We need a small round two-deck wheeled robot that students build and program themselves. The buyers are learning centres. They own the robots, lend them out and pay for repairs, so anything that wears or breaks has to come out with hand tools and be sold in ordinary hobby shops. The builders are fourteen and up, with screwdrivers and a soldering iron. Reckon on 300 kits a year. We're a small teaching-kit workshop with two people at the bench and no money for moulds. I'd like materials and bought parts to stay under 35 euros a kit.

It runs indoors on dry floors at 10 to 35 C. It must turn on the spot in a maze lane 190 mm wide, go on a shelf 150 mm high and weigh under 600 g without load. The upper deck carries 250 g of student add-ons. I want 0.5 m/s with that load, even when the batteries are getting low, and it has to cross 2 mm seams between floor mats. A charge should last 1.4 hours at an average of 4 W. The centres already have 8.4 V chargers with a 3.5 x 1.35 mm plug, so make it a 7.4 V machine. Students mustn't be able to get at the cells without a tool, and a cell put in backwards must do no harm.

The lessons use an Uno R3 controller board (68.6 x 53.3 mm, standard holes and headers), so it has to carry that, with a motor driver and plug-in places for sensors, servos and a 16-pin text display. Later lessons add obstacle sensors at the front rim and a 9 g micro servo, which needs a 12 x 23 mm opening. Those aren't in the kit.

## Design

## What the lane, the load and the seams ask

Loaded, the robot weighs 0.526 + 0.25 = 0.776 kg, or 7.6 N. I size each wheel's mounting for all of it, since one wheel can land first.

With rolling drag taken as 5% of the weight (0.38 N) and a start at 1 m/s² (0.78 N), the wheels must push 1.16 N together. Energy is 4 W x 1.4 h = 5.6 Wh. To spin in the lane, everything must lie inside a 190 mm circle about the midpoint between the wheels.

## Drive and battery layout

| Choice | Option | Result |
|---|---|---|
| Drive | Four driven 65 mm wheels | At this track the outer corners lie at √(65² + 67²) = 93 mm, a 187 mm circle in a 190 lane. Two more motors and wheels less two casters bring 526 g to about 599 g before their mounts. Loses |
| | Two wheels, one caster | Tips when add-ons sit on the side without a caster. Loses |
| | **Two wheels on the centre line, a ball at each end** | Spins about its own centre with two motors |
| Cells | Two 18650 between the gearboxes | 65 mm of cell in the 58 mm between the front caster's post and the motor clamps. Loses |
| | Two 18650 between the decks | Longer running, but about 54 g more, set high, in the bay that leads and screws need. Loses |
| | **Two 14500 between the gearboxes** | 7.4 V x 0.8 Ah = 5.9 Wh, low and out of the way |

The width follows from the cells. Two 14.2 mm cells and their walls make a holder 33 wide, so the gearboxes' inner faces stand 35.4 apart. Two gearboxes of 18.8 bring that to 73, which is the lower deck's width between its wheel notches. The wheels start 3.5 mm further out, and their outer corners lie within 74.5 mm of the centre. A 160 mm deck covers them. The caster flanges reach 83.5 mm, so the turning circle is 167 mm.

## Wheels and gearmotors

Price and repair settle this: the 1:48 yellow hobby gearmotor and its push-on 65 x 27 wheel are sold everywhere. Each wheel needs 1.16 / 2 x 0.0325 = 0.019 N m to start, against 0.02 rated and 0.08 at stall.

Take weak cells at 6.4 V and a driver that drops about 1.8 V. The motor then gets 4.6 V, or 184 rpm unloaded. Cruising takes 0.006 of the 0.061 N m it would stall at, which leaves about 166 rpm, or 0.56 m/s.

The wheel's middle overhangs the gearbox by 17 mm. With 7.6 N on it, the shaft sees 129 N mm. Counting only the 3.9 x 3.7 rectangle inside its section (8.9 mm³), that is 15 MPa, against a yield of about 40 for damp nylon; rolling on both wheels gives 7, against about 20 in fatigue.

## Hanging the motors close under the deck

A steel L-clamp holds each gearbox. The upper motor screw lies 8.75 above the axle, and its nut's corners reach 3.18 from the screw's centre. With the axle 12.3 below the deck, 0.37 mm is left. The deck's underside is therefore 44.8 above the floor.

The clamp's foot would cover that nut, so it is split in two, with a straight tongue between for the nut to bear on. At the bend 12.2 mm of 1.52 steel remains (4.7 mm³). With 7.6 N at 38.6 mm, bending gives 62 MPa on average, against a yield of 235. The half nearer the axle takes more, but even all of it would give only 125.

## Casters that let the tyres grip

Any weight that the balls carry is lost to the tyres' grip. Posts 22 long put each ball 44.8 − 22 − 20.7 = 2.1 mm above the floor before the tyres sag, so the robot rocks slightly onto one ball.

A step under one ball raises the chassis at the axle by half its height. A 2 mm seam leaves 1.1 mm of tyre squash, about what I estimate for full load. At 4.2 mm the tyres lose contact. Two screws pass through posts at each caster; a third post, screwed from below, only props the flange.

## Decks, controller and driver

The decks stand 40 apart. That leaves 22.8 mm over the tyres and finger room for leads.

The controller stands on three screws. At its fourth hole a nut would run into the header socket. A 70.5 x 70.2 driver board plugs on top and carries an L298N on a 19 K/W heatsink. At 0.5 A a motor, 1.8 V x 1 A x 19 = 34 K of rise, so about 69 C in a 35 C room. That can burn a hand, so an open printed guard stands round heatsink and driver, 2 mm off the heatsink, with 4 mm gaps that keep fingertips out. Two screws hold it from under the board. The cooling inside it is to be tested.

## Battery holder

The printed box has a lid with one screw. Each plus contact sits 0.5 mm behind two shoulders: a 1.0 mm pip reaches it, and, as drawn, the flat end of a reversed cell doesn't. A pod on the right takes the rocker switch and charging socket. A protection strip and a 50 C cut-out sit inside.

## Pieces and processes at 300 a year

| Piece | Material | Process | What it asks of the shape |
|---|---|---|---|
| Lower and upper deck | acrylic, 3 mm | laser | flat, plain holes |
| Motor clamp | mild steel S235, 1.52 mm | laser, bend, zinc | one bend, same part left and right |
| Spacer, caster post, prop | PLA | filament printing, upright | solid, plain hexagons |
| Rim bracket | PLA | filament printing on its foot | no overhangs |
| Battery holder, lid, switch panel, heatsink guard | PETG | filament printing | bridged channels; PLA would soften too near the cut-out's 50 C or the heatsink's 69 |
| Driver board | FR4 | etched, placed, soldered | leaded parts on top |

No piece needs a mould, which the price and volume rule out. Printing and bench hours for two people have yet to be worked out. Gearmotors, wheels, casters, controller, cells, heatsink, connectors and screws are bought.

## Leads

Six 1.7 mm leads, two from the holder and two from each motor, rise through a 12 mm hole behind the axle and a slot in the upper deck. They run under and beside the driver board's 10.7 mm overhang to screw terminals and a keyed battery plug. None crosses a moving joint.

## Building and repairing it

1. Screw the spacers to the lower deck.
2. Solder the motor leads, bolt on the clamps, and hang both motors, the wired holder and the casters.
3. Fit sensor brackets and controller to the upper deck, feed the leads through and screw it down.
4. Screw the heatsink's guard to the driver board, plug the board in, connect the leads, push on the wheels and fit the cells.

Wheels pull off by hand. For a motor, free the leads, lift the upper deck (four screws) and undo two clamp screws. Cells need one screw.

## Check against the brief

- **190 mm lane:** met, 167 mm.
- **150 mm shelf:** met, 139 mm to the top of the heatsink's guard.
- **Under 600 g:** met on the 526 g estimate; to be weighed.
- **10 to 35 C:** met for PLA, which softens near 55 C; the PETG guard hangs on the cooling test.
- **250 g load:** met. The lower deck is worst off when one wheel lands first: 7.6 N x 43.9 mm over a strip as wide as the clamp, less its two holes (21.9 mm³), is 15 MPa, or up to 46 at a hole's edge, against about 70 for acrylic.
- **0.5 m/s:** met for the motors by calculation, 0.56 m/s at 6.4 V, to be measured with full load, but missed for the controller, which then gets about 6.1 V, less than its rated 7 V. A 5 V step-down regulator on the driver board must feed its 5 V pin instead. The circuit, its place on the board and a way to keep it from feeding back into USB have to be worked out, and then tested.
- **2 mm seams:** met by calculation. Climbing the edge takes 3.8 N x 11.2 mm = 0.043 N m a wheel, against about 0.05 at stall on weak cells, where the driver drops about 2.5 V. As bought, a caster's cup stands only 1.7 mm above the floor when its ball touches, and would strike the seam. We file its lip back 0.8 mm, to 2.5. That clears the seam by 0.5 mm, or by about 0.25 at the lip's front edge when the robot leans on that ball. The lip's mouth is then 12.6 mm wide for a 16 mm ball; the ball's hold and the crossing are to be tested with full load.
- **1.4 h at 4 W:** 5.9 / 4 = 1.48 h on new cells, to be tested. Driving without a pause at 0.6 A gives 1.3 h, and aged cells give less. A 6% loss already misses 1.4 h, so the pack must hold more than 0.8 Ah; how much more is to be worked out.
- **7.4 V, existing charger:** met in voltage and plug. Charging is planned at 0.4 A; the chargers' current is to be checked. If it is higher, the cells may overheat, and the charging lead must get a 0.4 A limiter.
- **Cells behind a tool:** met. They can't be taken out without undoing the lid's screw. The fingertip notch in the holder's side wall, for lifting them out, would leave one cell's side open to touch, so a flap on the lid fills it. The lid has to slide to come off, which leaves a 2.2 mm slit beside the flap, too narrow for a finger.
- **Reversed cell harmless:** not shown for loose cells. The contact plate's 0.3 mm of play leaves 0.2 of the shoulders' 0.5 mm, which printing errors can use up, so the slot must hold the plate tighter. In the pack, the keyed plug must see to it.
- **Uno R3, display, servo, sensors:** met for places and plugs; the opening is 12 x 23. Missed for a servo's current: the 5 V supply is planned for 0.2 A and a servo can draw more, about 0.7 A stalled, 0.9 A in all, so the step-down regulator must give 1.5 A to leave room for a hungrier servo; that is to be tested.
- **Hand tools, shop parts:** met for motors and wheels, for casters if each spare's lip is cut back too, and for cells if hobby shops sell the pack; missed for decks, clamps, prints and the driver board, which come from us. A question for the buyer: will the centres order those spares here? Besides slotted and cross-head screwdrivers, the M3 nuts need a 5.5 mm socket or spanner and the charging socket's nut a 10 mm spanner, so both must be added to the kit's parts list.
- **35 euros:** not costed; the parts list, with pack and regulator, must be priced before release. Stock gearmotors, laser-cut decks and mould-free prints serve it.

Trade-offs I accept:

- The casters are unsprung, so a ramp steeper than about 3.6 degrees lifts the tyres at its foot.
- The flange stands 3.5 mm ahead of the deck and meets a wall first.

Two risks I don't accept. Countersunk heads bear on the edges of plain holes in acrylic and can split it, even if tightened gently; pan heads must replace them at spacers and casters. And AA cells fit the holder and can burst if charged there. The loose cells must give way to a ready-made pack of two 14500 with a keyed three-pole plug; room for the plug has to be worked out, and the ribs and cut-out that now lie between the bare cells must clear the pack's wrapping. The model that follows doesn't have the pan heads, the pack, the step-down regulator or a charging limiter yet. The pan heads, the pack and the regulator hold up its release, and so does the limiter until the chargers' current is known.

design.py (build123d, millimetres) builds the pieces and their assembly, and ends with product, the parts list, where each made piece names the folder of its shop programs. Its other words: bodies: what moves as one, the first standing still; joins: how the copies of a body hold; joints: a tree, each at 0 in the pose drawn; holds_by: the pair that keeps a setting, or hand, or load; rolls: how it runs on the floor; cables: drawn only; order: each copy with the way it comes from, and how far; show: about six seconds of the product at work; slack: loose by nature, but captive; along: threaded on before the wire is fixed; in_place: wound, tied or threaded where it sits; carries: the load of its use; yearly: how many are made in a year; spec: the ratings, loads, sizes and flows of such a product; drives: what moves each axis; tools: tool points with their payload. Part 1 of 3:

FILE: design.py
"""Round two-deck teaching robot with differential drive. The front is at -x, the left wheel at -y."""

import math

from build123d import *


# Screws and nuts
M3, M3_PITCH, M3_CLEAR = 3, 0.5, 3.2
TAPPING, TAPPING_PITCH, TAPPING_PILOT = 2.9, 1.1, 2.3  # ST2.9
PAN_D, PAN_H = 5.6, 2.4  # ISO 7045
FLAT_HEAD_D, FLAT_HEAD_H, FLAT_HEAD_LAND = 5.5, 1.65, 0.4  # ISO 2009 and ISO 1482
HEAD_PROUD = FLAT_HEAD_H - (M3_CLEAR - M3) / 2  # a countersunk head on a plain hole
NUT_AF, NUT_H = 5.5, 2.4  # ISO 4032
LOCK_NUT_H = 4  # ISO 10511

# Tyre of the stock 65 mm wheel for TT gearmotors: z runs from the wheel's inner face outward
TYRE_D, WHEEL_W, TRACK = 65, 27, 107
AXLE_Z = TYRE_D / 2
WHEEL_IN = (TRACK - WHEEL_W) / 2
SIDEWALL_R, SIDEWALL_IN, SHOULDER_W = 29, 0.5, 7.5
SIDEWALL_RIB = 0.4  # a moulded ring between sidewall and tread
TYRE_WALL, BEAD_W = 1.7, 2.4
TREAD_DEPTH, TREAD_PITCHES, BLOCK_CORNER = 0.9, 22, 0.7
SHOULDER_BLOCK = [(-2.8, 12.5), (2.8, 12.5), (2.8, 8.8), (1.4, 7.2), (-2.8, 8)]  # round the tyre, and across from its middle
CROWN_BLOCK = [(-1.4, 0.7), (4.2, 0.7), (7.8, 5.6), (2.2, 6.2)]

# Wheel rim
LIP_R, LIP_W, SEAT_R, RIM_CORNER = 24.5, 1.5, 22.7, 0.4
FACE_GROOVE_R, FACE_GROOVE = 22.6, 0.5
BORE_R, BARREL_R, BARREL_STEP_Z = 20.2, 20.9, 20
SPOKES, SPOKE_TIP_W, SPOKE_TIP_R, CROTCH_R, CROTCH_FILLET = 5, 5.4, 21.5, 10.8, 1.4
SPOKE_FACE_Z, SPOKE_T, SPOKE_EDGE = 25.5, 3, 0.8
DIMPLE_R, DIMPLE_D = 14.4, 1.8
DISH_R, DISH_FLOOR_R, DISH_Z, DISH_WALL = 8.7, 7, 20, 1.6
CAP_R, CAP_Z = 4.7, 22.5
STUD_R, STUD_D, STUD_H = 6.1, 1.5, 1.8
HUB_D, HUB_OUT, HUB_CORE_D, SOCKET_PLAY = 8.2, 2.7, 3.2, 0.05
CRUSH_GRIP, CRUSH_R, CRUSH_PITCH, SOCKET_LEAD = 0.1, 0.5, 2, 0.4  # only the ribs on the socket's flats grip, with about 30 N
RIB_T, RIB_Z = 1.2, 13
DRAFT = 1
LEFT_SPOKE_ANGLE, RIGHT_SPOKE_ANGLE = 6, 4

# Decks
DECK_D, DECK_T, DECK_GAP = 160, 3, 40
LOWER_Z = 44.8
LOWER_TOP = LOWER_Z + DECK_T
UPPER_Z = LOWER_TOP + DECK_GAP
UPPER_TOP = UPPER_Z + DECK_T
NOTCH_L, NOTCH_Y, DECK_CORNER = 73, 36.5, 0.5
SLOT_FROM, SLOT_TO = 3, 21.5
SPARE_HOLES = [(76.2, 27), (76.2, 38.5), (66.5, 30)]  # radius, and angle from the front
INNER_SPARE_HOLES = [(-38.3, 11), (-0.3, -11)]
WIRE_HOLE_AT, WIRE_HOLE_D = (40, -11), 12
WIRE_SLOT_AT, WIRE_SLOT = (44.5, 0), (9, 16)
SERVO_WINDOW_AT, SERVO_WINDOW = (67.5, 0), (12, 23)  # takes a 9 g micro servo
SPACER_AF, SPACER_X, SPACER_Y = 6.5, 50, 35
SPACER_PLACES = [(x, y) for x in (-SPACER_X, SPACER_X) for y in (-SPACER_Y, SPACER_Y)]

# Rim brackets
BRACKET_R, BRACKET_FOOT_R, BRACKET_WALL, BRACKET_FOOT_T, BRACKET_H = 81.6, 71.5, 2, 1.6, 7.8
BRACKET_ANGLE, BRACKET_ARC, BRACKET_SCREW_R, BRACKET_SCREW_ANGLE = 26.8, 30.5, 76.2, 11.6
BRACKET_BOSS, BRACKET_BOSS_HOLE = (5, 6), 2

# Ball casters on their posts: z = 0 is the flange's top
CASTER_X, CASTER_PCD = 66, 30
POST_AF, POST_H, PROP_HOLE_DEPTH = 6, 22, 14
CASTER_Z = LOWER_Z - POST_H
FLANGE_D, FLANGE_T, CUP_TOP_R, CUP_R, CUP_H, CUP_LIP_R = 35, 4, 11, 10.3, 19, 6.9
CUP_CORNER, FLANGE_EDGE, HOLLOW_R, HOLLOW_DEPTH = 1, 0.5, 7.5, 3.1
CUP_CUT = 0.8  # filed off the bought cup's lip, which then clears a 2 mm seam
BALL_D, BALL_PLAY, BALL_SEAT_PLAY, BALL_DROP = 16, 0.25, 0.05, 12.7  # each ball hangs 2 above the tyres' underside, which sags 1 at full load
POST_X = CASTER_X + CASTER_PCD / 2 * math.cos(math.radians(60))
POST_Y = CASTER_PCD / 2 * math.sin(math.radians(60))
POST_PLACES = [(x, y) for x in (-POST_X, POST_X) for y in (-POST_Y, POST_Y)]
PROP_X = CASTER_X - CASTER_PCD / 2

# Gearmotor, TT pattern: the screwed side lies on z = 0, the motor at -x
GEARBOX_FRONT, GEARBOX_BACK, GEARBOX_W, GEARBOX_T = 11.3, 26.3, 22.5, 18.8
SHAFT_D, SHAFT_FLAT, SHAFT_OUT = 5.4, 3.7, 9
MOTOR_HOLE_X, MOTOR_HOLE_PITCH, MOTOR_PEG_X, MOTOR_PEG_D, MOTOR_PEG_H, MOTOR_LUG_X = 20.5, 17.5, 11, 4, 2, 14.3
COLLAR_END, COLLAR_T, HOOK_X = 37, 17, 32
CAN_D, CAN_T, CAN_END, END_CAP_END, MOTOR_END = 20.2, 15.1, 45, 50, 52
TAB_X, TAB_Y, TAB_OUT = 47.5, 5.8, 0.6
STRAP_W, STRAP_T = 8, 0.8
TIE_X, TIE_W, TIE_T, TIE_HEAD = 43.7, 2.5, 1, (4.7, 5, 3.6)
MOTOR_Y = NOTCH_Y - GEARBOX_T

# Motor clamp
CLAMP_T, CLAMP_BEND_R, CLAMP_W, CLAMP_DROP, CLAMP_FOOT, CLAMP_CORNER = 1.52, 1.25, 21, 25.3, 12, 1.5  # 16 gauge
CLAMP_HOLE_PITCH, CLAMP_HOLE_Y = 14, 9.6
CLAMP_WINDOW_W, CLAMP_WINDOW_DROP, CLAMP_TONGUE_W, CLAMP_TONGUE_DROP, PEG_CLEAR = 8.8, 3.6, 5.8, 0.4, 4.4
CLAMP_AXLE = LOWER_Z - AXLE_Z
CLAMP_SCREWS = [(MOTOR_HOLE_X + k * CLAMP_HOLE_PITCH / 2, y) for y in (-CLAMP_HOLE_Y, CLAMP_HOLE_Y) for k in (-1, 1)]

# Battery holder for two button-top 14500 cells (IEC R6 size): z runs down from the deck, y to the robot's left
CELL_D, CELL_L, CELL_POLE_D, CELL_POLE_H, CELL_PITCH = 14.2, 50, 5.5, 1, 14.8  # the lowest pip that R6 allows
HOLDER_X, HOLDER_L, HOLDER_W, HOLDER_H, HOLDER_WALL, HOLDER_FLOOR = -19.1, 57.2, 33, 19.8, 1.6, 5.2
PEG_CHAMFER, PEG_CHAMFER_INSIDE = 2, 0.9  # the rear corners clear the TT gearboxes' pegs
CELL_Z = HOLDER_FLOOR + CELL_D / 2
SADDLE_W, SADDLE_H, FINGER_X, FINGER_W, FINGER_CORNER = 6, 3.5, -13, 16, 4
HOLDER_SCREWS, HOLDER_NUT_Z, NUT_POCKET_AF, NUT_SLOT_H, NUT_BOSS = [(-15.9, 0), (-3.9, -31)], 2.4, 5.8, 3.2, (8.8, 6.8)  # in the floor, and in the pod
PRINT_PLAY = 0.3

# Cell contacts: each plus button lies 0.5 behind two shoulders, which let a pip through and keep a flat end off
CONTACT_W, CONTACT_H, CONTACT_T, CONTACT_BUTTON, CONTACT_TAG = 12.6, 12.6, 0.4, 1, (2.4, 4)
CONTACT_SLOT, GUIDE_T, GUIDE_W, DIVIDER_T, PIP_GAP = 0.7, 1.2, 2.4, 1.2, 7
BARB_W, BARB_L, BARB_OUT, BARB_Z = 2.4, 3, 0.6, 2.3  # its catching edge, above the cells' level
CONTACT_X = HOLDER_L / 2 - HOLDER_WALL
CONTACT_SPRING = 2 * CONTACT_X - 2 * CONTACT_T - CONTACT_BUTTON - CELL_L
CONTACT_SPRING_FREE = 7

# Wire channels in the holder's floor, which the deck closes; each solder tag has a channel of its own
CHANNEL_DEPTH, SPINE_W, TAG_LANE_Y, TAG_CHEEK_L, MODULE_BAY_X = 3.8, 9.2, 11, 3, -20
CROSS_CHANNELS, POD_DOOR = [(5.5, 13), (17.5, CONTACT_X)], (-12.5, -1.1)  # from and to, along x
LEAD_GRIP = (4, 1.6)  # the outlet pinches the two battery leads against the deck
MODULE_AT, MODULE, MODULE_PARTS_H = (2, -8.4), (36, 7, 0.8), 1.1
MODULE_PADS = {"B+": -16.5, "P+": -11, "P-": -6, "B-": 11, "BM": 16.5}  # along the module
CUTOUT_X, CUTOUT, CUTOUT_Z, CUTOUT_LEADS = -2.5, (15, 6.4, 3.1), 3.4, 3  # it lies in the groove between the cells

# Battery lid: two tongues in the front wall, one screw at the rear
LID_T, LID_W, LID_RIB_L, LID_TONGUE_W, LID_TONGUE_PITCH, LID_HOOK = 1.6, 31.8, 44, 5, 9, 1.3
LID_SCREW_X, LID_BOSS_D, LID_EAR_D, LID_PILOT_DEPTH = 32, 7, 9, 11

# Pod for rocker and charging socket, open to the deck; their panel slides in between rails
POD_FRONT, POD_BACK, POD_Y, POD_W, POD_H, POD_RAIL, POD_HAUNCH = -27.6, 0.5, -27.1, 21.8, 28.2, 1.2, 5
PANEL_T, PANEL_W, PANEL_H = 1.8, 18.2, 26.4
PANEL_X = POD_FRONT + POD_RAIL
ROCKER_Z, ROCKER_RIM, ROCKER_CUT, ROCKER_DEPTH, ROCKER_TAB, ROCKER_TAB_PITCH, ROCKER_TILT = 8.5, (15, 10.5, 1.5), (13.7, 8.5), 10.5, 6, 5, 11
JACK_Z, JACK_NECK, JACK_FLATS, JACK_PLAY, JACK_L, JACK_TAG, JACK_TAG_PITCH = 20, 8, 7.3, 0.2, 12, 4, 2.6

# Controller, Arduino Uno R3: x runs from the USB end, y from the power header's side
PITCH, PIN, BOARD_T = 2.54, 0.64, 1.6
UNO_AT = (-23, 38.5)
UNO_Z = UPPER_TOP + NUT_H
UNO_OUTLINE = [(0, 0), (66.04, 0), (66.04, 2.54), (68.58, 5.08), (68.58, 37.85), (66.04, 40.39), (66.04, 51.82), (64.52, 53.34), (0, 53.34)]
UNO_HOLES = [(13.97, 2.54), (66.04, 7.62), (66.04, 35.56), (15.24, 50.8)]
UNO_HEADERS = [(36.83, 2.54, 8), (57.15, 2.54, 6), (54.61, 50.8, 8), (30.23, 50.8, 10)]  # middle and ways
UNO_ICSP, UNO_CHIP, UNO_USB, UNO_JACK = (64.9, 27.94), (46.4, 16.4), (1.8, 38.1), (4.5, 7.8)
SOCKET_H, BAR_H, PIN_OUT, PIN_TAIL, PIN_GRIP = 8.5, 2.5, 6, 3, 0.04
PIN_SEAT, PIN_POINT, SOCKET_GROOVE = PIN - PIN_GRIP, 0.2, 0.3
USB_SHELL = (16.2, 12, 10.9)  # USB type B


def on_uno(x, y):
    return UNO_AT[0] + y, UNO_AT[1] - x


UNO_STUDS = [on_uno(*hole) for hole in UNO_HOLES[:3]]
STACKING = [(*on_uno(x, y), ways) for x, y, ways in UNO_HEADERS]

# Motor shield: its origin lies on the decks' axis
SHIELD_Z = UNO_Z + BOARD_T + SOCKET_H + BAR_H
SHIELD_TOP = SHIELD_Z + BOARD_T
SHIELD_OUTLINE = [(-25.5, -33.2), (41, -33.2), (41, 37), (-29.5, 37), (-29.5, -24)]
SHIELD_CORNER = 1
DISPLAY_AT, DISPLAY_WAYS, TAIL_T = (-2.7, -31.4), 16, 0.3
ANALOG_BANK_AT, DIGITAL_BANK_AT, SPARE_BANK_AT = (-25.4, -13.5), (35.8, -14), (35.8, 12.5)
TERMINAL_PLACES = [(-7.5, 32.5), (3.8, 32.5)]  # left motor, right motor
TERMINAL_PITCH, TERMINAL_FRONT, TERMINAL_BACK, TERMINAL_H, TERMINAL_WIRE_Z = 5.08, 4, 3.6, 10, 3.6
CAPACITOR_PLACES, CAPACITOR_D, CAPACITOR_H, CAPACITOR_LEADS = [(-14.6, -13), (-14, 0)], 10, 13.6, 5
LAMP_PLACES = [(12, -15), (20, -15), (12, -22), (20, -22), (-17.5, 21.5)]
BUZZER_AT, BUZZER_D, BUZZER_H, BUZZER_LEADS = (1.5, -20), 12, 9.5, 7.6
TRIMMER_AT, TRIMMER = (-14, 12), (9.5, 4.8, 10)
XH_PITCH, XH_W, XH_H, XH_END, XH_WALL, XH_FLOOR, XH_OFFSET, XH_KEY, XH_PLUG_TOP = 2.5, 5.8, 7.5, 2.45, 0.8, 2, 0.5, 1.5, 9.8  # JST XH
PORT_AT, PORT_WAYS = (-24.8, 15.7), 6
INLET_AT, INLET_WAYS = (26.5, 32.5), 2  # for the battery's keyed plug
JUMPER_AT = (-24.3, 2.3)
BUTTON_AT, BUTTON_W, BUTTON_BASE, BUTTON_H, BUTTON_TOP, BUTTON_PINS = (-20.2, 32), 7, 3, 10, 12, (5, PITCH)
CLIPPED_TAIL = 2.1  # over the controller's jack
HEATSINK_AT = (14, 3.5)  # the face that the driver lies on
HEATSINK_W, HEATSINK_H, HEATSINK_BASE, FINS, FIN_T, FIN_L, WING_L = 23, 28, 4.5, 6, 1.2, 6.5, 5
HEATSINK_PIN_D, HEATSINK_PIN_HOLE, HEATSINK_PIN_PITCH, HEATSINK_PIN_DEPTH = 1.2, 1.5, 18, 5  # two solder pins
DRIVER_W, DRIVER_T, DRIVER_TAB_T, DRIVER_LOW, DRIVER_BODY_H, DRIVER_HOLE_Z, DRIVER_TOP = 20, 4.5, 1.6, 4, 10.7, 18.7, 21.5  # Multiwatt 15
DRIVER_ROWS = (9.58, 4.5)  # odd and even pins, from the tab's back
GUARD_GAP, GUARD_T, GUARD_BACK, GUARD_RING, GUARD_SLOT, GUARD_PITCH = 2, 1.6, 10.8, 3, 4, 6.4  # its back clears the driver's leads
GUARD_POST_D, GUARD_PILOT_DEPTH, GUARD_SCREWS = 6.4, 10, [(-17.1, -6.4), (5.3, 17.6)]  # each post stands against a bar
GUARD_H = HEATSINK_H + GUARD_GAP + GUARD_T
GUARD_PLACES = [(HEATSINK_AT[0] + x, HEATSINK_AT[1] + y) for x, y in GUARD_SCREWS]

# Wires
WIRE_D, CELL_WIRE_D, THIN_WIRE_D = 1.7, 1.4, 1  # 22, 24 and 28 AWG

UP = (Align.CENTER, Align.CENTER, Align.MIN)
DOWN = (Align.CENTER, Align.CENTER, Align.MAX)


def polar(radius, angle):
    return radius * math.cos(math.radians(angle)), radius * math.sin(math.radians(angle))


def lean(height, angle=DRAFT):
    return height * math.tan(math.radians(angle))


def grid(at, columns, rows, dx=PITCH, dy=PITCH):
    return [(at[0] + (i - (columns - 1) / 2) * dx, at[1] + (k - (rows - 1) / 2) * dy) for i in range(columns) for k in range(rows)]


def from_front(radius, angle):
    """A pair of places, left and right of the front."""
    return [polar(radius, 180 + side * angle) for side in (1, -1)]


BRACKET_SCREWS = [place for k in (-1, 1) for place in from_front(BRACKET_SCREW_R, BRACKET_ANGLE + k * BRACKET_SCREW_ANGLE)]
HOLDER_HOLES = [(HOLDER_X + x, -y) for x, y in HOLDER_SCREWS]
HEATSINK_PINS = grid((-HEATSINK_BASE / 2, 0), 1, 2, dy=HEATSINK_PIN_PITCH)
DRIVER_PINS = [(DRIVER_ROWS[k % 2], (k - 7) * PITCH / 2) for k in range(15)]


# ---------------------------------------------------------------- chassis

def make_lower_deck():
    with BuildPart() as deck:
        with BuildSketch() as outline:
            Circle(DECK_D / 2)
            with Locations((0, NOTCH_Y + DECK_D / 2), (0, -NOTCH_Y - DECK_D / 2)):
                Rectangle(NOTCH_L, DECK_D, mode=Mode.SUBTRACT)
            fillet([v for v in outline.vertices() if abs(v.Y) > 1], DECK_CORNER)
            with GridLocations(2 * POST_X, SLOT_FROM + SLOT_TO, 2, 2):
                RectangleRounded(M3_CLEAR, SLOT_TO - SLOT_FROM, DECK_CORNER, mode=Mode.SUBTRACT)
        extrude(amount=DECK_T)
        with Locations(*SPACER_PLACES, *CLAMP_SCREWS, *HOLDER_HOLES, *INNER_SPARE_HOLES, *[place for hole in SPARE_HOLES for place in from_front(*hole)]):
            Hole(M3_CLEAR / 2)
        with Locations(WIRE_HOLE_AT):
            Hole(WIRE_HOLE_D / 2)
    return deck.part


def make_upper_deck():
    with BuildPart() as deck:
        with BuildSketch():
            Circle(DECK_D / 2)
            with Locations((-POST_X, 0)), GridLocations(0, SLOT_FROM + SLOT_TO, 1, 2):
                RectangleRounded(M3_CLEAR, SLOT_TO - SLOT_FROM, DECK_CORNER, mode=Mode.SUBTRACT)
            with Locations(WIRE_SLOT_AT):
                RectangleRounded(*WIRE_SLOT, DECK_CORNER, mode=Mode.SUBTRACT)
            with Locations(SERVO_WINDOW_AT):
                RectangleRounded(*SERVO_WINDOW, DECK_CORNER, mode=Mode.SUBTRACT)
        extrude(amount=DECK_T)
        with Locations(*SPACER_PLACES, *UNO_STUDS, *BRACKET_SCREWS[2:]):  # the inner bracket screws pass through the slots
            Hole(M3_CLEAR / 2)
    return deck.part


def hexagon_post(across_flats, height, hole, depth=None):
    with BuildPart() as post:
        with BuildSketch():
            RegularPolygon(across_flats / 2, 6, major_radius=False)
        extrude(amount=height)
        with Locations((0, 0, height)):
            Hole(hole / 2, depth)
    return post.part


def make_spacer():
    return hexagon_post(SPACER_AF, DECK_GAP, TAPPING_PILOT)


def make_caster_post():
    return hexagon_post(POST_AF, POST_H, M3_CLEAR)


def make_caster_prop():
    return hexagon_post(POST_AF, POST_H, TAPPING_PILOT, PROP_HOLE_DEPTH)


def make_rim_bracket():
    """Its origin is the deck's centre; it lies about +x."""
    wall_r = BRACKET_R - BRACKET_WALL
    with BuildPart() as bracket:
        with BuildSketch(Plane.XZ.rotated((0, 0, -BRACKET_ARC / 2))):
            Polygon((BRACKET_FOOT_R, 0), (BRACKET_R, 0), (BRACKET_R, BRACKET_H), (wall_r, BRACKET_H), (wall_r, BRACKET_FOOT_T), (BRACKET_FOOT_R, BRACKET_FOOT_T), align=None)
        revolve(axis=Axis.Z, revolution_arc=BRACKET_ARC)
        boss_x = wall_r - BRACKET_BOSS[0] / 2
        with BuildSketch():
            with Locations((boss_x + BRACKET_WALL / 4, 0)):
                RectangleRounded(BRACKET_BOSS[0] + BRACKET_WALL / 2, BRACKET_BOSS[1], 0.8)
        extrude(amount=BRACKET_H)
        with Locations((boss_x, 0, BRACKET_H)):
            Hole(BRACKET_BOSS_HOLE / 2, BRACKET_H - BRACKET_FOOT_T)  # for a sensor's screw
        with Locations(polar(BRACKET_SCREW_R, BRACKET_SCREW_ANGLE), polar(BRACKET_SCREW_R, -BRACKET_SCREW_ANGLE)):
            Hole(M3_CLEAR / 2)
    return bracket.part


def clamp_web_holes():
    """For the TT gearbox: a hole, an open slot in the tongue, and a notch for its peg on either side."""
    with BuildSketch() as holes:
        with Locations((0, -CLAMP_AXLE - MOTOR_HOLE_PITCH / 2)):
            Circle(M3_CLEAR / 2)
        with Locations((0, -CLAMP_AXLE + MOTOR_HOLE_PITCH / 2 + M3_CLEAR / 2)):
            SlotCenterToCenter(M3_CLEAR, M3_CLEAR, rotation=90)
        with Locations((0, -CLAMP_AXLE)), GridLocations(2 * (MOTOR_HOLE_X - MOTOR_PEG_X) + PEG_CLEAR, 0, 2, 1):
            SlotCenterToCenter(PEG_CLEAR, PEG_CLEAR)
    return holes.sketch


def make_motor_clamp():
    """The foot's top lies on z = 0 and points to -y; the gearbox lies on y = 0."""
    with BuildPart() as clamp:
        with BuildSketch(Plane.YZ) as section:
            Polygon((0, 0), (-CLAMP_FOOT, 0), (-CLAMP_FOOT, -CLAMP_T), (-CLAMP_T, -CLAMP_T), (-CLAMP_T, -CLAMP_DROP), (0, -CLAMP_DROP), align=None)
            fillet(section.vertices().sort_by_distance((-CLAMP_T, -CLAMP_T, 0))[0], CLAMP_BEND_R)
            fillet(section.vertices().sort_by_distance((1, 1, 0))[0], CLAMP_BEND_R + CLAMP_T)
        extrude(amount=CLAMP_W / 2, both=True)
        fillet(clamp.edges().filter_by(Axis.Y).group_by(Axis.Z)[0] + clamp.edges().filter_by(Axis.Z).group_by(Axis.Y)[0], CLAMP_CORNER)
        with Locations((0, -CLAMP_FOOT / 2, 0)):  # room for a socket on the upper nut, between the two feet
            Box(CLAMP_WINDOW_W, CLAMP_FOOT, CLAMP_WINDOW_DROP, align=DOWN, mode=Mode.SUBTRACT)
        with Locations((0, -CLAMP_T / 2, -CLAMP_TONGUE_DROP)):  # the tongue that this nut bears on
            Box(CLAMP_TONGUE_W, CLAMP_T, CLAMP_WINDOW_DROP, align=DOWN)
        extrude(Plane.XZ * clamp_web_holes(), amount=CLAMP_T, mode=Mode.SUBTRACT)
        with Locations((0, CLAMP_HOLE_Y - MOTOR_Y, 0)), GridLocations(CLAMP_HOLE_PITCH, 0, 2, 1):
            Hole(M3_CLEAR / 2)
    return clamp.part


# ---------------------------------------------------------------- wheels and casters (bought)

def spoke_star():
    half_tip = math.degrees(math.asin(SPOKE_TIP_W / 2 / SPOKE_TIP_R))
    step = 360 / SPOKES
    corners = [p for k in range(SPOKES) for p in (polar(SPOKE_TIP_R, k * step - half_tip), polar(SPOKE_TIP_R, k * step + half_tip), polar(CROTCH_R, (k + 0.5) * step))]
    with BuildSketch() as star:
        Polygon(*corners, align=None)
        fillet([v for v in star.vertices() if math.hypot(v.X, v.Y) < CROTCH_R + 1], CROTCH_FILLET)
    return star.sketch


def make_wheel_rim():
    spoke_back = SPOKE_FACE_Z - SPOKE_T
    dish_back = DISH_Z - DISH_WALL
    shaft_end = MOTOR_Y + GEARBOX_T + SHAFT_OUT - WHEEL_IN
    face_z = WHEEL_W - FACE_GROOVE
    with BuildPart() as rim:
        extrude(Plane.XY.offset(spoke_back) * spoke_star(), amount=SPOKE_T)
        draft(rim.faces().filter_by(Axis.Z, reverse=True), Plane.XY.offset(spoke_back), 2 * DRAFT)
        fillet(rim.faces().sort_by(Axis.Z)[-1].edges(), SPOKE_EDGE)
        with BuildSketch(Plane.XZ) as barrel:
            Polygon((BARREL_R + lean(BARREL_STEP_Z), 0), (LIP_R, 0), (LIP_R, LIP_W), (SEAT_R, LIP_W), (SEAT_R, WHEEL_W - LIP_W), (LIP_R, WHEEL_W - LIP_W), (LIP_R, WHEEL_W),
                    (FACE_GROOVE_R + FACE_GROOVE, WHEEL_W), (FACE_GROOVE_R, face_z), (BORE_R + lean(face_z - BARREL_STEP_Z, 3 * DRAFT), face_z), (BORE_R, BARREL_STEP_Z), (BARREL_R, BARREL_STEP_Z), align=None)
            fillet(barrel.vertices().group_by(Axis.Y)[0], 1)
            fillet(barrel.vertices().group_by(Axis.Y)[-1].sort_by(Axis.X)[-1], 0.8)
            fillet(barrel.vertices().sort_by_distance((BORE_R, face_z, 0))[0], 0.6)
            fillet([barrel.vertices().sort_by_distance((r, z, 0))[0] for r, z in ((SEAT_R, LIP_W), (SEAT_R, WHEEL_W - LIP_W), (BARREL_R, BARREL_STEP_Z))], RIM_CORNER)
        revolve(axis=Axis.Z)
        with BuildSketch(Plane.XZ):  # hub and the back of the dish
            Polygon((0, -HUB_OUT), (HUB_D / 2, -HUB_OUT), (HUB_D / 2 + lean(dish_back + HUB_OUT, 0.6 * DRAFT), dish_back), (DISH_FLOOR_R + DISH_WALL, dish_back), (DISH_R + DISH_WALL / 2, spoke_back), (0, spoke_back), align=None)
        revolve(axis=Axis.Z)
        for k in range(SPOKES):  # a rib behind each spoke
            with BuildSketch(Plane.YZ.rotated((0, 0, k * 360 / SPOKES)).offset(HUB_D / 2 - 1)):
                Polygon((-RIB_T / 2, RIB_Z), (RIB_T / 2, RIB_Z), (RIB_T / 2 + lean(spoke_back - RIB_Z), spoke_back), (-RIB_T / 2 - lean(spoke_back - RIB_Z), spoke_back), align=None)
            extrude(amount=SPOKE_TIP_R - HUB_D / 2 + 1)
        with BuildSketch(Plane.XZ) as dish:  # the dish round the closed cap
            Polygon((0, CAP_Z), (CAP_R, CAP_Z), (CAP_R + lean(CAP_Z - DISH_Z, 3 * DRAFT), DISH_Z), (DISH_FLOOR_R, DISH_Z), (DISH_R, SPOKE_FACE_Z), (0, SPOKE_FACE_Z), align=None)
            fillet(dish.vertices().sort_by_distance((CAP_R, CAP_Z, 0))[0], 0.5)
        revolve(axis=Axis.Z, mode=Mode.SUBTRACT)
        with Locations((0, 0, DISH_Z)), PolarLocations(STUD_R, SPOKES):
            Cone(STUD_D / 2, STUD_D / 2 - lean(STUD_H, 3 * DRAFT), STUD_H, align=UP)
        with Locations((0, 0, SPOKE_FACE_Z)), PolarLocations(DIMPLE_R, SPOKES):
            Cone(DIMPLE_D / 6, DIMPLE_D / 2, DIMPLE_D / 3, align=DOWN, mode=Mode.SUBTRACT)
        with BuildSketch(Plane.XY.offset(-HUB_OUT)):  # socket for the TT motor's 5.4 x 3.7 shaft
            Circle((SHAFT_D + SOCKET_PLAY) / 2)
            Rectangle(SHAFT_FLAT + SOCKET_PLAY, HUB_D, mode=Mode.INTERSECT)
        extrude(amount=HUB_OUT + shaft_end, mode=Mode.SUBTRACT)
        chamfer(rim.faces().sort_by(Axis.Z)[0].inner_wires()[0].edges(), SOCKET_LEAD)
        rib_l = HUB_OUT + shaft_end - 2 * SOCKET_LEAD
        with Locations((0, 0, shaft_end)), GridLocations(SHAFT_FLAT - CRUSH_GRIP + 2 * CRUSH_R, CRUSH_PITCH, 2, 2):
            Cylinder(CRUSH_R, rib_l - 1, align=DOWN)
            with Locations((0, 0, 1 - rib_l)):
                Cone(CRUSH_R - CRUSH_GRIP, CRUSH_R, 1, align=DOWN)
        with Locations((0, 0, shaft_end)):
            core = CAP_Z - DISH_WALL - shaft_end
            Cone(HUB_CORE_D / 2, HUB_CORE_D / 2 - lean(core), core, align=UP, mode=Mode.SUBTRACT)
    return rim.part


def tyre_outline(depth, bead_r):
    """The tyre's solid section, this far under the tread; y runs from the tyre's middle."""
    side, crown_r = WHEEL_W / 2 - SIDEWALL_IN, TYRE_D / 2 - depth
    with BuildSketch() as section:
        with BuildLine():
            Polyline((SIDEWALL_R, side), (bead_r, side), (bead_r, -side), (SIDEWALL_R, -side))
            TangentArc((crown_r, SHOULDER_W - side), (SIDEWALL_R, -side), tangent=(0, -1))
            Line((crown_r, SHOULDER_W - side), (crown_r, side - SHOULDER_W))
            TangentArc((crown_r, side - SHOULDER_W), (SIDEWALL_R, side), tangent=(0, 1))
        make_face()
    return section.sketch


def tyre_room():
    """The air inside the tyre, open to the rim between the beads."""
    side, crown_r = WHEEL_W / 2 - SIDEWALL_IN - TYRE_WALL, TYRE_D / 2 - TREAD_DEPTH - TYRE_WALL
    bead = WHEEL_W / 2 - LIP_W - BEAD_W
    half = [(0, bead), (LIP_R, bead), (LIP_R + TYRE_WALL, side), (SIDEWALL_R - TYRE_WALL / 2, side), (crown_r - 0.9, side - 2.7), (crown_r, side - SHOULDER_W + TYRE_WALL)]
    with BuildSketch() as room:
        Polygon(*[(r, -y) for r, y in half], *half[::-1], align=None)
        fillet([v for v in room.vertices() if v.X > LIP_R - 1], 1.5)
    return room.sketch


def make_tyre():
    middle = Plane.XZ.shift_origin((0, 0, WHEEL_W / 2))
    with BuildPart() as envelope:
        with BuildSketch(middle):
            add(tyre_outline(0, LIP_R))
        revolve(axis=Axis.Z)
    with BuildPart() as pitch:  # two shoulder blocks and two slanted crown blocks, staggered left and right
        for side, turn in ((1, 0), (-1, 180 / TREAD_PITCHES)):
            with BuildSketch(Plane.YZ.rotated((0, 0, turn)).offset(SIDEWALL_R - 1)) as blocks:
                for block in (SHOULDER_BLOCK, CROWN_BLOCK):
                    Polygon(*[(u, WHEEL_W / 2 + side * v) for u, v in block[::-side]], align=None)
                fillet(blocks.vertices(), BLOCK_CORNER)
            extrude(amount=TYRE_D / 2 - SIDEWALL_R + 2)
        add(envelope.part, mode=Mode.INTERSECT)
    with BuildPart() as tyre:
        with BuildSketch(middle):
            add(tyre_outline(TREAD_DEPTH, LIP_R))
            with Locations((LIP_R, 0)):  # the beads lie between the rim's lips
                Rectangle(2 * (LIP_R - SEAT_R), WHEEL_W - 2 * LIP_W)
            with Locations((SIDEWALL_R - 2 * SIDEWALL_RIB, 0)), GridLocations(0, WHEEL_W - 2 * SIDEWALL_IN, 1, 2):
                Circle(SIDEWALL_RIB)
        revolve(axis=Axis.Z)
        with PolarLocations(0, TREAD_PITCHES):
            add(pitch.part)
        with BuildSketch(middle):
            add(tyre_room())
        revolve(axis=Axis.Z, mode=Mode.SUBTRACT)
    return tyre.part


def make_caster_cup():
    """The ball bears on a seat that is one with the flange."""
    room_r = BALL_D / 2 + BALL_PLAY
    with BuildPart() as cup:
        with BuildSketch(Plane.XZ) as section:
            with BuildLine():
                Polyline((CUP_LIP_R, -CUP_H), (0, -CUP_H), (0, -HOLLOW_DEPTH), (HOLLOW_R - lean(HOLLOW_DEPTH, 5 * DRAFT), -HOLLOW_DEPTH), (HOLLOW_R, 0), (FLANGE_D / 2, 0),
                         (FLANGE_D / 2 - lean(FLANGE_T), -FLANGE_T), (CUP_TOP_R, -FLANGE_T), (CUP_R, -BALL_DROP))
                TangentArc((CUP_R, -BALL_DROP), (CUP_LIP_R, -CUP_H), tangent=(CUP_R - CUP_TOP_R, FLANGE_T - BALL_DROP))
            make_face()
            fillet([section.vertices().sort_by_distance((r, z, 0))[0] for r, z in ((CUP_TOP_R, -FLANGE_T), (HOLLOW_R, -HOLLOW_DEPTH))], CUP_CORNER)
            fillet([section.vertices().sort_by_distance((r, z, 0))[0] for r, z in ((FLANGE_D / 2, -FLANGE_T), (FLANGE_D / 2, 0), (HOLLOW_R, 0))], FLANGE_EDGE)
            with Locations((0, BALL_SEAT_PLAY - BALL_PLAY - BALL_DROP)):
                Circle(room_r, mode=Mode.SUBTRACT)
        revolve(axis=Axis.Z)
        with Locations((0, 0, CUP_CUT - CUP_H)):  # the lip, filed back
            Cylinder(CUP_R, 2 * CUP_CUT, align=DOWN, mode=Mode.SUBTRACT)
        with PolarLocations(CASTER_PCD / 2, 3):
            Hole(M3_CLEAR / 2)
    return cup.part


def make_ball():
    with BuildPart() as ball:
        Sphere(BALL_D / 2)
    return ball.part


# ---------------------------------------------------------------- gearmotor (bought)

def motor_section(x, diameter, thickness):
    with BuildSketch(Plane.YZ.offset(-x)) as section:
        with Locations((0, GEARBOX_T / 2)):
            Circle(diameter / 2)
            Rectangle(diameter, thickness, mode=Mode.INTERSECT)
    return section.sketch


def make_gearbox():
    with BuildPart() as box:
        with Locations(((GEARBOX_FRONT - GEARBOX_BACK) / 2, 0)):
            Box(GEARBOX_FRONT + GEARBOX_BACK, GEARBOX_W, GEARBOX_T, align=UP)
        fillet(box.edges().filter_by(Axis.Z).group_by(Axis.X)[-1], 5)
        chamfer(box.faces().sort_by(Axis.Z)[-1].edges() + box.faces().sort_by(Axis.Z)[0].edges(), 0.3)
        extrude(motor_section(GEARBOX_BACK, GEARBOX_W - 0.2, COLLAR_T), amount=COLLAR_END - GEARBOX_BACK, dir=(-1, 0, 0))
        with Locations((-HOOK_X, 0, GEARBOX_T / 2)):  # hooks for the strap
            Box(2, 4, GEARBOX_T)
        with BuildSketch(Plane.XY.offset(GEARBOX_T / 2)):  # front lug
            with Locations((MOTOR_LUG_X - 3, 0)):
                SlotCenterToCenter(6, 5.4)
            with Locations((MOTOR_LUG_X, 0)):
                Circle(M3 / 2, mode=Mode.SUBTRACT)
        extrude(amount=1.5, both=True)
        with Locations((0, 0, GEARBOX_T)):
            Cylinder(4.5, 0.4, align=UP)
        with Locations((-MOTOR_PEG_X, 0)):
            Cylinder(MOTOR_PEG_D / 2, MOTOR_PEG_H, align=DOWN)
        with Locations((-MOTOR_HOLE_X, 0)), GridLocations(0, MOTOR_HOLE_PITCH, 1, 2):
            Hole(M3_CLEAR / 2)
        with Locations((0, 0, 1.5)):  # the shaft's plain bearings, and the room of its gear
            Cylinder(SHAFT_D / 2 + 0.05, GEARBOX_T, align=UP, mode=Mode.SUBTRACT)
        with Locations((0, 0, GEARBOX_T - 4)):
            Cylinder(8.5, 4.2, mode=Mode.SUBTRACT)
    return box.part


def make_output_shaft():
    with BuildPart() as shaft:
        with BuildSketch(Plane.XY.offset(GEARBOX_T)):
            Circle(SHAFT_D / 2)
            Rectangle(SHAFT_FLAT, SHAFT_D, mode=Mode.INTERSECT)
        extrude(amount=SHAFT_OUT)
        chamfer(shaft.faces().sort_by(Axis.Z)[-1].edges(), 0.3)
        with Locations((0, 0, GEARBOX_T)):
            Cylinder(SHAFT_D / 2, GEARBOX_T - 1.6, align=DOWN)
        with Locations((0, 0, GEARBOX_T - 4)):
            Cylinder(7.8, 4)
    return shaft.part


def make_motor_can():
    with BuildPart() as can:
        extrude(motor_section(COLLAR_END, CAN_D, CAN_T), amount=CAN_END - COLLAR_END, dir=(-1, 0, 0))
    return can.part


def make_motor_end_cap():
    with BuildPart() as cap:
        extrude(motor_section(CAN_END, CAN_D, CAN_T), amount=END_CAP_END - CAN_END, dir=(-1, 0, 0))
        fillet(cap.faces().sort_by(Axis.X)[0].edges(), 1)
        with BuildSketch(Plane.YZ.offset(-END_CAP_END)):  # rear bearing
            with Locations((0, GEARBOX_T / 2)):
                Circle(5)
        extrude(amount=END_CAP_END - MOTOR_END)
    return cap.part


def make_motor_tabs():
    with BuildPart() as tabs:
        with Locations((-TAB_X, 0, -TAB_OUT)), GridLocations(0, 2 * TAB_Y, 1, 2):
            Box(2.2, 0.4, TAB_OUT + (GEARBOX_T - CAN_T) / 2, align=UP)
    return tabs.part


def make_motor_strap():
    length = MOTOR_END - HOOK_X + 3
    with BuildPart() as strap:
        with Locations((-MOTOR_END + (length - STRAP_T) / 2, 0, GEARBOX_T / 2)):
            Box(length + STRAP_T, STRAP_W, COLLAR_T + 2 * STRAP_T)
        fillet(strap.edges().filter_by(Axis.Y).group_by(Axis.X)[0], 2)
        with Locations((-MOTOR_END + length / 2, 0, GEARBOX_T / 2)):
            Box(length, STRAP_W, COLLAR_T, mode=Mode.SUBTRACT)
        with Locations((-HOOK_X, 0, GEARBOX_T / 2)):
            Box(2, 4.2, 2 * GEARBOX_T, mode=Mode.SUBTRACT)
    return strap.part


def make_cable_tie():
    """Drawn tight round the can, its strap and its two leads."""
    half_flat = math.sqrt(CAN_D ** 2 - CAN_T ** 2) / 2
    strap, lead = COLLAR_T / 2 + STRAP_T, TAB_Y + WIRE_D / 2
    with BuildPart() as tie:
        with BuildSketch(Plane((-TIE_X, 0, GEARBOX_T / 2), x_dir=(0, 1, 0), z_dir=(1, 0, 0))) as loop:
            Circle(CAN_D / 2)
            Rectangle(CAN_D, CAN_T, mode=Mode.INTERSECT)
            Polygon((half_flat, CAN_T / 2), (STRAP_W / 2, strap), (-STRAP_W / 2, strap), (-half_flat, CAN_T / 2), align=None)
            Polygon((-lead, -strap), (lead, -strap), polar(CAN_D / 2, -30), polar(CAN_D / 2, 210), align=None)
            inside = loop.sketch_local
            offset(amount=TIE_T)
            add(inside, mode=Mode.SUBTRACT)
        extrude(amount=TIE_W / 2, both=True)
        with Locations((-TIE_X, 0, GEARBOX_T / 2 - strap)):
            Box(*TIE_HEAD, align=DOWN)
    return tie.part


# ---------------------------------------------------------------- supply

def span(x0, x1, y0, y1):
    """A rectangle between these edges."""
    with BuildSketch() as area:
        with Locations(((x0 + x1) / 2, (y0 + y1) / 2)):
            Rectangle(x1 - x0, y1 - y0)
    return area.sketch


def saddle_section(root, way):
    """The rib in the groove between the cells."""
    with BuildSketch(Plane.YZ) as section:
        corners = [(-SADDLE_W / 2, root), (SADDLE_W / 2, root), (DIVIDER_T / 2, root + way * SADDLE_H), (-DIVIDER_T / 2, root + way * SADDLE_H)]
        Polygon(*corners[::way], align=None)
    return section.sketch

def make_battery_holder():
    inner_w, room_w, room_h = HOLDER_W - 2 * HOLDER_WALL, POD_W - 2 * HOLDER_WALL, POD_H - HOLDER_WALL
    pod_in, pod_out, room_back = POD_Y + POD_W / 2, POD_Y - POD_W / 2, POD_BACK - HOLDER_WALL
    guide_l, slot_x = CONTACT_SLOT + GUIDE_T, CONTACT_X - CONTACT_SLOT / 2
    lane_y, lane_w = (TAG_LANE_Y + SPINE_W / 2) / 2, TAG_LANE_Y - SPINE_W / 2
    floor_nut, pod_nut = HOLDER_SCREWS
    with BuildPart() as holder:
        # Cell bay, with the lid's boss and the wall that takes its tongues
        with BuildSketch() as outline:
            Rectangle(HOLDER_L, HOLDER_W)
            fillet(outline.vertices().group_by(Axis.X)[0], HOLDER_WALL)
            chamfer(outline.vertices().group_by(Axis.X)[-1], PEG_CHAMFER)
            with Locations((HOLDER_L / 2, 0)):
                SlotCenterToCenter(2 * LID_SCREW_X - HOLDER_L, LID_BOSS_D)
        extrude(amount=HOLDER_H)
        with BuildSketch(Plane.XY.offset(HOLDER_FLOOR)) as bay:
            Rectangle(2 * CONTACT_X, inner_w)
            chamfer(bay.vertices().group_by(Axis.X)[-1], PEG_CHAMFER_INSIDE)
        extrude(amount=HOLDER_H, mode=Mode.SUBTRACT)
        extrude(saddle_section(HOLDER_FLOOR, 1), amount=CONTACT_X - guide_l, both=True)
        with Locations((LID_SCREW_X, 0, HOLDER_H)):
            Hole(TAPPING_PILOT / 2, LID_PILOT_DEPTH)
        with Locations((-CONTACT_X - HOLDER_WALL / 2, 0, HOLDER_H)):
            Box(HOLDER_WALL, 2 * LID_TONGUE_PITCH, LID_T + PRINT_PLAY + LID_HOOK, align=UP)
            with GridLocations(0, LID_TONGUE_PITCH, 1, 2):
                Box(HOLDER_WALL, LID_TONGUE_W + 2 * PRINT_PLAY, LID_T + PRINT_PLAY, align=UP, mode=Mode.SUBTRACT)
        with BuildSketch(Plane.XZ.offset(-inner_w / 2)):  # a fingertip gets under the cell here
            with Locations((FINGER_X, HOLDER_FLOOR + HOLDER_H / 2)):
                RectangleRounded(FINGER_W, HOLDER_H, FINGER_CORNER)
        extrude(amount=-HOLDER_WALL, mode=Mode.SUBTRACT)

        # Guides for the contact plates, widened to shoulders at the two plus poles
        with BuildSketch(Plane.XY.offset(HOLDER_FLOOR)):
            with GridLocations(2 * CONTACT_X - guide_l, inner_w - GUIDE_W, 2, 2):
                Rectangle(guide_l, GUIDE_W)
            with GridLocations(2 * CONTACT_X - guide_l, 0, 2, 1):
                Rectangle(guide_l, DIVIDER_T + GUIDE_W)
            with Locations(*[(way * (CONTACT_X - guide_l / 2), way * CELL_PITCH / 2) for way in (-1, 1)]):
                Rectangle(guide_l, inner_w - CELL_PITCH)
                Rectangle(guide_l, PIP_GAP, mode=Mode.SUBTRACT)
            with Locations((-slot_x, 0)), GridLocations(0, CELL_PITCH, 1, 2):
                Rectangle(CONTACT_SLOT, CONTACT_W + 2 * PRINT_PLAY, mode=Mode.SUBTRACT)
            with Locations((slot_x, 0)):
                Rectangle(CONTACT_SLOT, CELL_PITCH + CONTACT_W + 2 * PRINT_PLAY, mode=Mode.SUBTRACT)
        extrude(amount=CONTACT_H)
        with Locations((0, 0, CELL_Z + BARB_Z)), GridLocations(2 * CONTACT_X, CELL_PITCH, 2, 2):  # blind pockets for their barbs
            Box(2 * CONTACT_SLOT, BARB_W + 2 * PRINT_PLAY, BARB_L + PRINT_PLAY, align=DOWN, mode=Mode.SUBTRACT)
        with Locations((-slot_x, -lane_y), (-slot_x, lane_y), (slot_x, lane_y)):  # slits for their tags, as wide as the channels
            Box(CONTACT_SLOT, lane_w, HOLDER_FLOOR, align=UP, mode=Mode.SUBTRACT)

        # Pod
        extrude(span(POD_FRONT, POD_BACK, pod_out, pod_in), amount=POD_H)
        with BuildSketch():
            add(span(PANEL_X, room_back, POD_Y - room_w / 2, POD_Y + room_w / 2))
            with Locations((PANEL_X + PANEL_T + PRINT_PLAY + POD_RAIL / 2, POD_Y)), GridLocations(0, room_w - POD_RAIL, 1, 2):
                Rectangle(POD_RAIL, POD_RAIL, mode=Mode.SUBTRACT)
        extrude(amount=room_h, mode=Mode.SUBTRACT)
        with BuildSketch(Plane.YZ.offset(POD_FRONT)) as mouth:  # its haunches carry the roof's front edge
            with Locations((POD_Y, room_h / 2)):
                Rectangle(room_w - 2 * POD_RAIL, room_h)
            chamfer(mouth.vertices().group_by(Axis.Y)[-1], POD_HAUNCH)
        extrude(amount=POD_RAIL, mode=Mode.SUBTRACT)
        extrude(span(pod_nut[0] - NUT_BOSS[0] / 2, POD_BACK, pod_out, pod_nut[1] + NUT_BOSS[0] / 2), amount=NUT_BOSS[1])

        # Wire channels, and the thermal cut-out's pocket
        with BuildSketch() as channels:
            add(span(MODULE_BAY_X, CONTACT_X, -inner_w / 2, -SPINE_W / 2))
            chamfer(channels.vertices().sort_by_distance((CONTACT_X, -inner_w / 2, 0))[0], PEG_CHAMFER_INSIDE)
            add(span(-CONTACT_X, MODULE_BAY_X, -TAG_LANE_Y, -SPINE_W / 2))
            add(span(-CONTACT_X, CROSS_CHANNELS[0][1], SPINE_W / 2, TAG_LANE_Y))
            for ends in CROSS_CHANNELS:
                add(span(*ends, -SPINE_W / 2, TAG_LANE_Y))
            add(span(*POD_DOOR, POD_Y + room_w / 2, -inner_w / 2))
            add(span(CONTACT_X - TAG_CHEEK_L, CONTACT_X, SPINE_W / 2 - HOLDER_WALL, SPINE_W / 2), mode=Mode.SUBTRACT)  # a cheek between the link's tag and the battery leads
        extrude(amount=CHANNEL_DEPTH, mode=Mode.SUBTRACT)
        extrude(span(CONTACT_X, LID_SCREW_X + LID_BOSS_D, -LEAD_GRIP[0] / 2, LEAD_GRIP[0] / 2), amount=LEAD_GRIP[1], mode=Mode.SUBTRACT)
        with BuildSketch(Plane.XY.offset(CUTOUT_Z)):  # it opens into the first cross channel
            add(span(CUTOUT_X - CUTOUT[0] / 2 - PRINT_PLAY, CROSS_CHANNELS[0][1], -CUTOUT[1] / 2 - PRINT_PLAY, CUTOUT[1] / 2 + PRINT_PLAY))
        extrude(amount=CELL_D / 2, mode=Mode.SUBTRACT)

        # Two through bolts: one nut drops into the floor, the other slides into the pod from the side
        with BuildSketch(Plane.XY.offset(HOLDER_NUT_Z)):
            with Locations(floor_nut):
                RegularPolygon(NUT_POCKET_AF / 2, 6, major_radius=False, rotation=30)
        extrude(amount=HOLDER_FLOOR - HOLDER_NUT_Z, mode=Mode.SUBTRACT)
        with Locations((*floor_nut, HOLDER_FLOOR)):
            Box(NUT_POCKET_AF, SADDLE_W, SADDLE_H, align=UP, mode=Mode.SUBTRACT)
        with BuildSketch(Plane.XY.offset(HOLDER_NUT_Z)):
            with Locations(pod_nut):
                RegularPolygon(NUT_POCKET_AF / 2, 6, major_radius=False, rotation=30)
            add(span(pod_nut[0] - NUT_POCKET_AF / 2, pod_nut[0] + NUT_POCKET_AF / 2, pod_out, pod_nut[1]))
        extrude(amount=NUT_SLOT_H, mode=Mode.SUBTRACT)
        with Locations(*HOLDER_SCREWS):
            Cylinder(M3_CLEAR / 2, HOLDER_NUT_Z, align=UP, mode=Mode.SUBTRACT)
    return holder.part


def make_battery_lid():
    """Its inner face lies on z = 0, its rib toward -z."""
    front = PRINT_PLAY - CONTACT_X
    with BuildPart() as lid:
        with BuildSketch() as outline:
            add(span(front, HOLDER_L / 2, -LID_W / 2, LID_W / 2))
            fillet(outline.vertices(), 1)
            with Locations((HOLDER_L / 2, 0)):
                SlotCenterToCenter(2 * LID_SCREW_X - HOLDER_L, LID_EAR_D)
            with Locations((front, 0)), GridLocations(0, LID_TONGUE_PITCH, 1, 2):
                RectangleRounded(HOLDER_L + 2 * front, LID_TONGUE_W, 0.5)
        extrude(amount=LID_T)
        extrude(saddle_section(0, -1), amount=LID_RIB_L / 2, both=True)
        with BuildSketch(Plane.XZ.offset(-LID_W / 2)) as flap:  # it fills the holder's finger notch, less room for the lid's slide
            add(span(FINGER_X - FINGER_W / 2 + PRINT_PLAY, FINGER_X + FINGER_W / 2 - HOLDER_WALL - 2 * PRINT_PLAY, HOLDER_FLOOR + PRINT_PLAY - HOLDER_H, LID_T / 2))
            fillet(flap.vertices().group_by(Axis.Y)[0], FINGER_CORNER)
        extrude(amount=(LID_W - HOLDER_W) / 2 + HOLDER_WALL)
        with Locations((LID_SCREW_X, 0)):
            Hole(M3_CLEAR / 2)
    return lid.part


def make_switch_panel():
    """Its face lies on z = 0 and its edge at the deck on y = 0. The socket's nut is tightened before the rocker goes in."""
    with BuildPart() as panel:
        with BuildSketch() as outline:
            with Locations((0, PANEL_H / 2)):
                Rectangle(PANEL_W, PANEL_H)
            chamfer(outline.vertices().group_by(Axis.Y)[-1], 0.5)
        extrude(amount=-PANEL_T)
        with BuildSketch():
            with Locations((0, JACK_Z)):  # two flats keep the socket from turning
                Circle((JACK_NECK + JACK_PLAY) / 2)
                Rectangle(PANEL_W, JACK_FLATS + JACK_PLAY, mode=Mode.INTERSECT)
            with Locations((0, ROCKER_Z)):
                Rectangle(*ROCKER_CUT)
        extrude(amount=-PANEL_T, mode=Mode.SUBTRACT)
    return panel.part


def contact(poles, width):
    """A plate on z = 0 with a solder tag toward -y under its first pole; poles: (x, "spring" or "button")."""
    low = CELL_D / 2
    with BuildPart() as plate:
        with BuildSketch():
            with Locations((0, CONTACT_H / 2 - low)):
                RectangleRounded(width, CONTACT_H, 0.5)
            with Locations((poles[0][0], -low)):
                SlotOverall(2 * CONTACT_TAG[1], CONTACT_TAG[0], rotation=90)
        extrude(amount=CONTACT_T)
        for x, kind in poles:
            with BuildSketch(Plane.YZ.offset(x)):  # a lanced barb
                Polygon((BARB_Z - BARB_L, 0), (BARB_Z, -BARB_OUT), (BARB_Z, 0), align=None)
            extrude(amount=BARB_W / 2, both=True)
            with Locations((x, 0, CONTACT_T)):
                if kind == "button":
                    Cone(2.6, 2, CONTACT_BUTTON, align=UP)
                else:
                    Cone(4.5, 2.8, CONTACT_SPRING, align=UP)
                    Cone(3.9, 2.2, CONTACT_SPRING, align=UP, mode=Mode.SUBTRACT)
    return plate.part


def make_plus_contact():
    return contact([(0, "button")], CONTACT_W)


def make_minus_contact():
    return contact([(0, "spring")], CONTACT_W)


def make_link_contact():
    return contact([(-CELL_PITCH / 2, "button"), (CELL_PITCH / 2, "spring")], CELL_PITCH + CONTACT_W)


def make_cell():
    with BuildPart() as cell:
        Cylinder(CELL_D / 2, CELL_L - CELL_POLE_H, align=UP)
        fillet(cell.edges().filter_by(GeomType.CIRCLE), 0.6)
        Cylinder(CELL_POLE_D / 2, CELL_L, align=UP)
    return cell.part


def make_protection_module():
    with BuildPart() as module:
        Box(*MODULE, align=UP)
        with Locations((2.5, 0, MODULE[2])), GridLocations(4.2, 0, 3, 1):  # protection chip and two dual switches
            Box(3, 3, MODULE_PARTS_H, align=UP)
    return module.part


def make_thermal_cutout():
    with BuildPart() as cutout:
        Box(*CUTOUT, align=UP)
        fillet(cutout.edges().filter_by(Axis.Z), 0.8)
    return cutout.part


def make_rocker_housing():
    length, width = ROCKER_CUT
    with BuildPart() as housing:
        Box(*ROCKER_RIM, align=UP)
        fillet(housing.edges().filter_by(Axis.Z), 1)
        chamfer(housing.faces().sort_by(Axis.Z)[-1].edges(), 0.5)
        Box(length - 0.3, width - 0.3, ROCKER_DEPTH, align=DOWN)
        with BuildSketch(Plane.XZ):  # snap wedges
            Polygon((length / 2 - 0.2, -PANEL_T), (length / 2 - 0.2, -7), (length / 2 + 0.5, -PANEL_T), align=None)
            mirror(about=Plane.YZ)
        extrude(amount=1.9, both=True)
        with Locations((0, 0, -4)):
            Box(length - 2.3, width - 1.7, ROCKER_DEPTH, align=UP, mode=Mode.SUBTRACT)
        with Locations((0, 0, ROCKER_RIM[2] / 2)):
            Cylinder(0.65, width - 0.8, rotation=(90, 0, 0), mode=Mode.SUBTRACT)
        with Locations((0, 0, -ROCKER_DEPTH), (ROCKER_TAB_PITCH, 0, -ROCKER_DEPTH)):
            Box(0.8, 2.8, ROCKER_TAB, align=DOWN)
    return housing.part


def make_rocker():
    """Level about its pivot."""
    radius = ROCKER_CUT[0] / 2 - 1.3
    rise = 1 + lean(radius, ROCKER_TILT)
    with BuildPart() as rocker:
        with BuildSketch(Plane.XZ):
            Circle(radius)
            Polygon((0, 1), (-radius, rise), (-radius, -2), (radius, -2), (radius, rise), align=None, mode=Mode.INTERSECT)
        extrude(amount=ROCKER_CUT[1] / 2 - 1, both=True)
        Cylinder(0.6, ROCKER_CUT[1] - 0.9, rotation=(90, 0, 0))
    return rocker.part


def make_charging_socket():
    with BuildPart() as socket:
        Cylinder(JACK_NECK / 2, JACK_L, align=DOWN)
        Box(JACK_NECK, JACK_FLATS, JACK_L, align=DOWN, mode=Mode.INTERSECT)
        Cylinder(5.1, 1.5, align=UP)
        chamfer(socket.edges().group_by(Axis.Z)[-1], 0.5)
        with Locations((0, 0, 1.5)):
            Hole(1.95, 9)
        with Locations((0, 0, -8)):
            Cylinder(0.65, 8.5, align=UP)
        with Locations((0, 0, -JACK_L), (JACK_TAG_PITCH, 0, -JACK_L)):
            Box(0.3, 1.6, JACK_TAG, align=DOWN)
    return socket.part


def make_socket_nut():
    with BuildPart() as nut:
        with BuildSketch():
            RegularPolygon(5, 6, major_radius=False)
            Circle(JACK_NECK / 2, mode=Mode.SUBTRACT)
        extrude(amount=-2)
    return nut.part


# ---------------------------------------------------------------- controller (bought)

def uno_pins():
    return [place for x, y, ways in UNO_HEADERS for place in grid((x, y), ways, 1)]


def make_controller_board():
    with BuildPart() as board:
        with BuildSketch():
            Polygon(*UNO_OUTLINE, align=None)
        extrude(amount=BOARD_T)
        with Locations(*UNO_HOLES):
            Hole(M3_CLEAR / 2)
    return board.part


def make_controller_sockets():
    """All that is black on it: header sockets, processor in its socket, power jack, small chips."""
    with BuildPart() as black:
        for x, y, ways in UNO_HEADERS:
            with Locations((x, y, BOARD_T)):
                Box(ways * PITCH, PITCH, SOCKET_H, align=UP)
                with GridLocations(PITCH, PITCH, ways - 1, 2):  # a groove between each two ways
                    Box(SOCKET_GROOVE, SOCKET_GROOVE, SOCKET_H, align=UP, mode=Mode.SUBTRACT)
        with Locations(*[(x, y, BOARD_T + SOCKET_H) for x, y in uno_pins()]):
            Box(PIN_SEAT, PIN_SEAT, PIN_OUT + 0.5, align=DOWN, mode=Mode.SUBTRACT)
        with Locations((*UNO_CHIP, BOARD_T)):
            Box(35.6, 10, 4, align=UP)
            Box(34.8, 7.2, 8, align=UP)
        with Locations((*UNO_ICSP, BOARD_T)):
            Box(2 * PITCH, 3 * PITCH, BAR_H, align=UP)
        with Locations((*UNO_JACK, BOARD_T)):
            Box(13, 9, 6, align=UP)
            with Locations((-4.8, 0)):
                Box(3.4, 9, 10.8, align=UP)
            with Locations((0, 0, 6)):
                Cylinder(4, 13, rotation=(0, 90, 0))
            with Locations((-2, 0, 6)):
                Cylinder(3, 9, rotation=(0, 90, 0), mode=Mode.SUBTRACT)
        with Locations((20, 35, BOARD_T), (8, 18, BOARD_T)):  # USB bridge and 5 V regulator
            Box(5, 6.5, 1.6, align=UP)
    return black.part
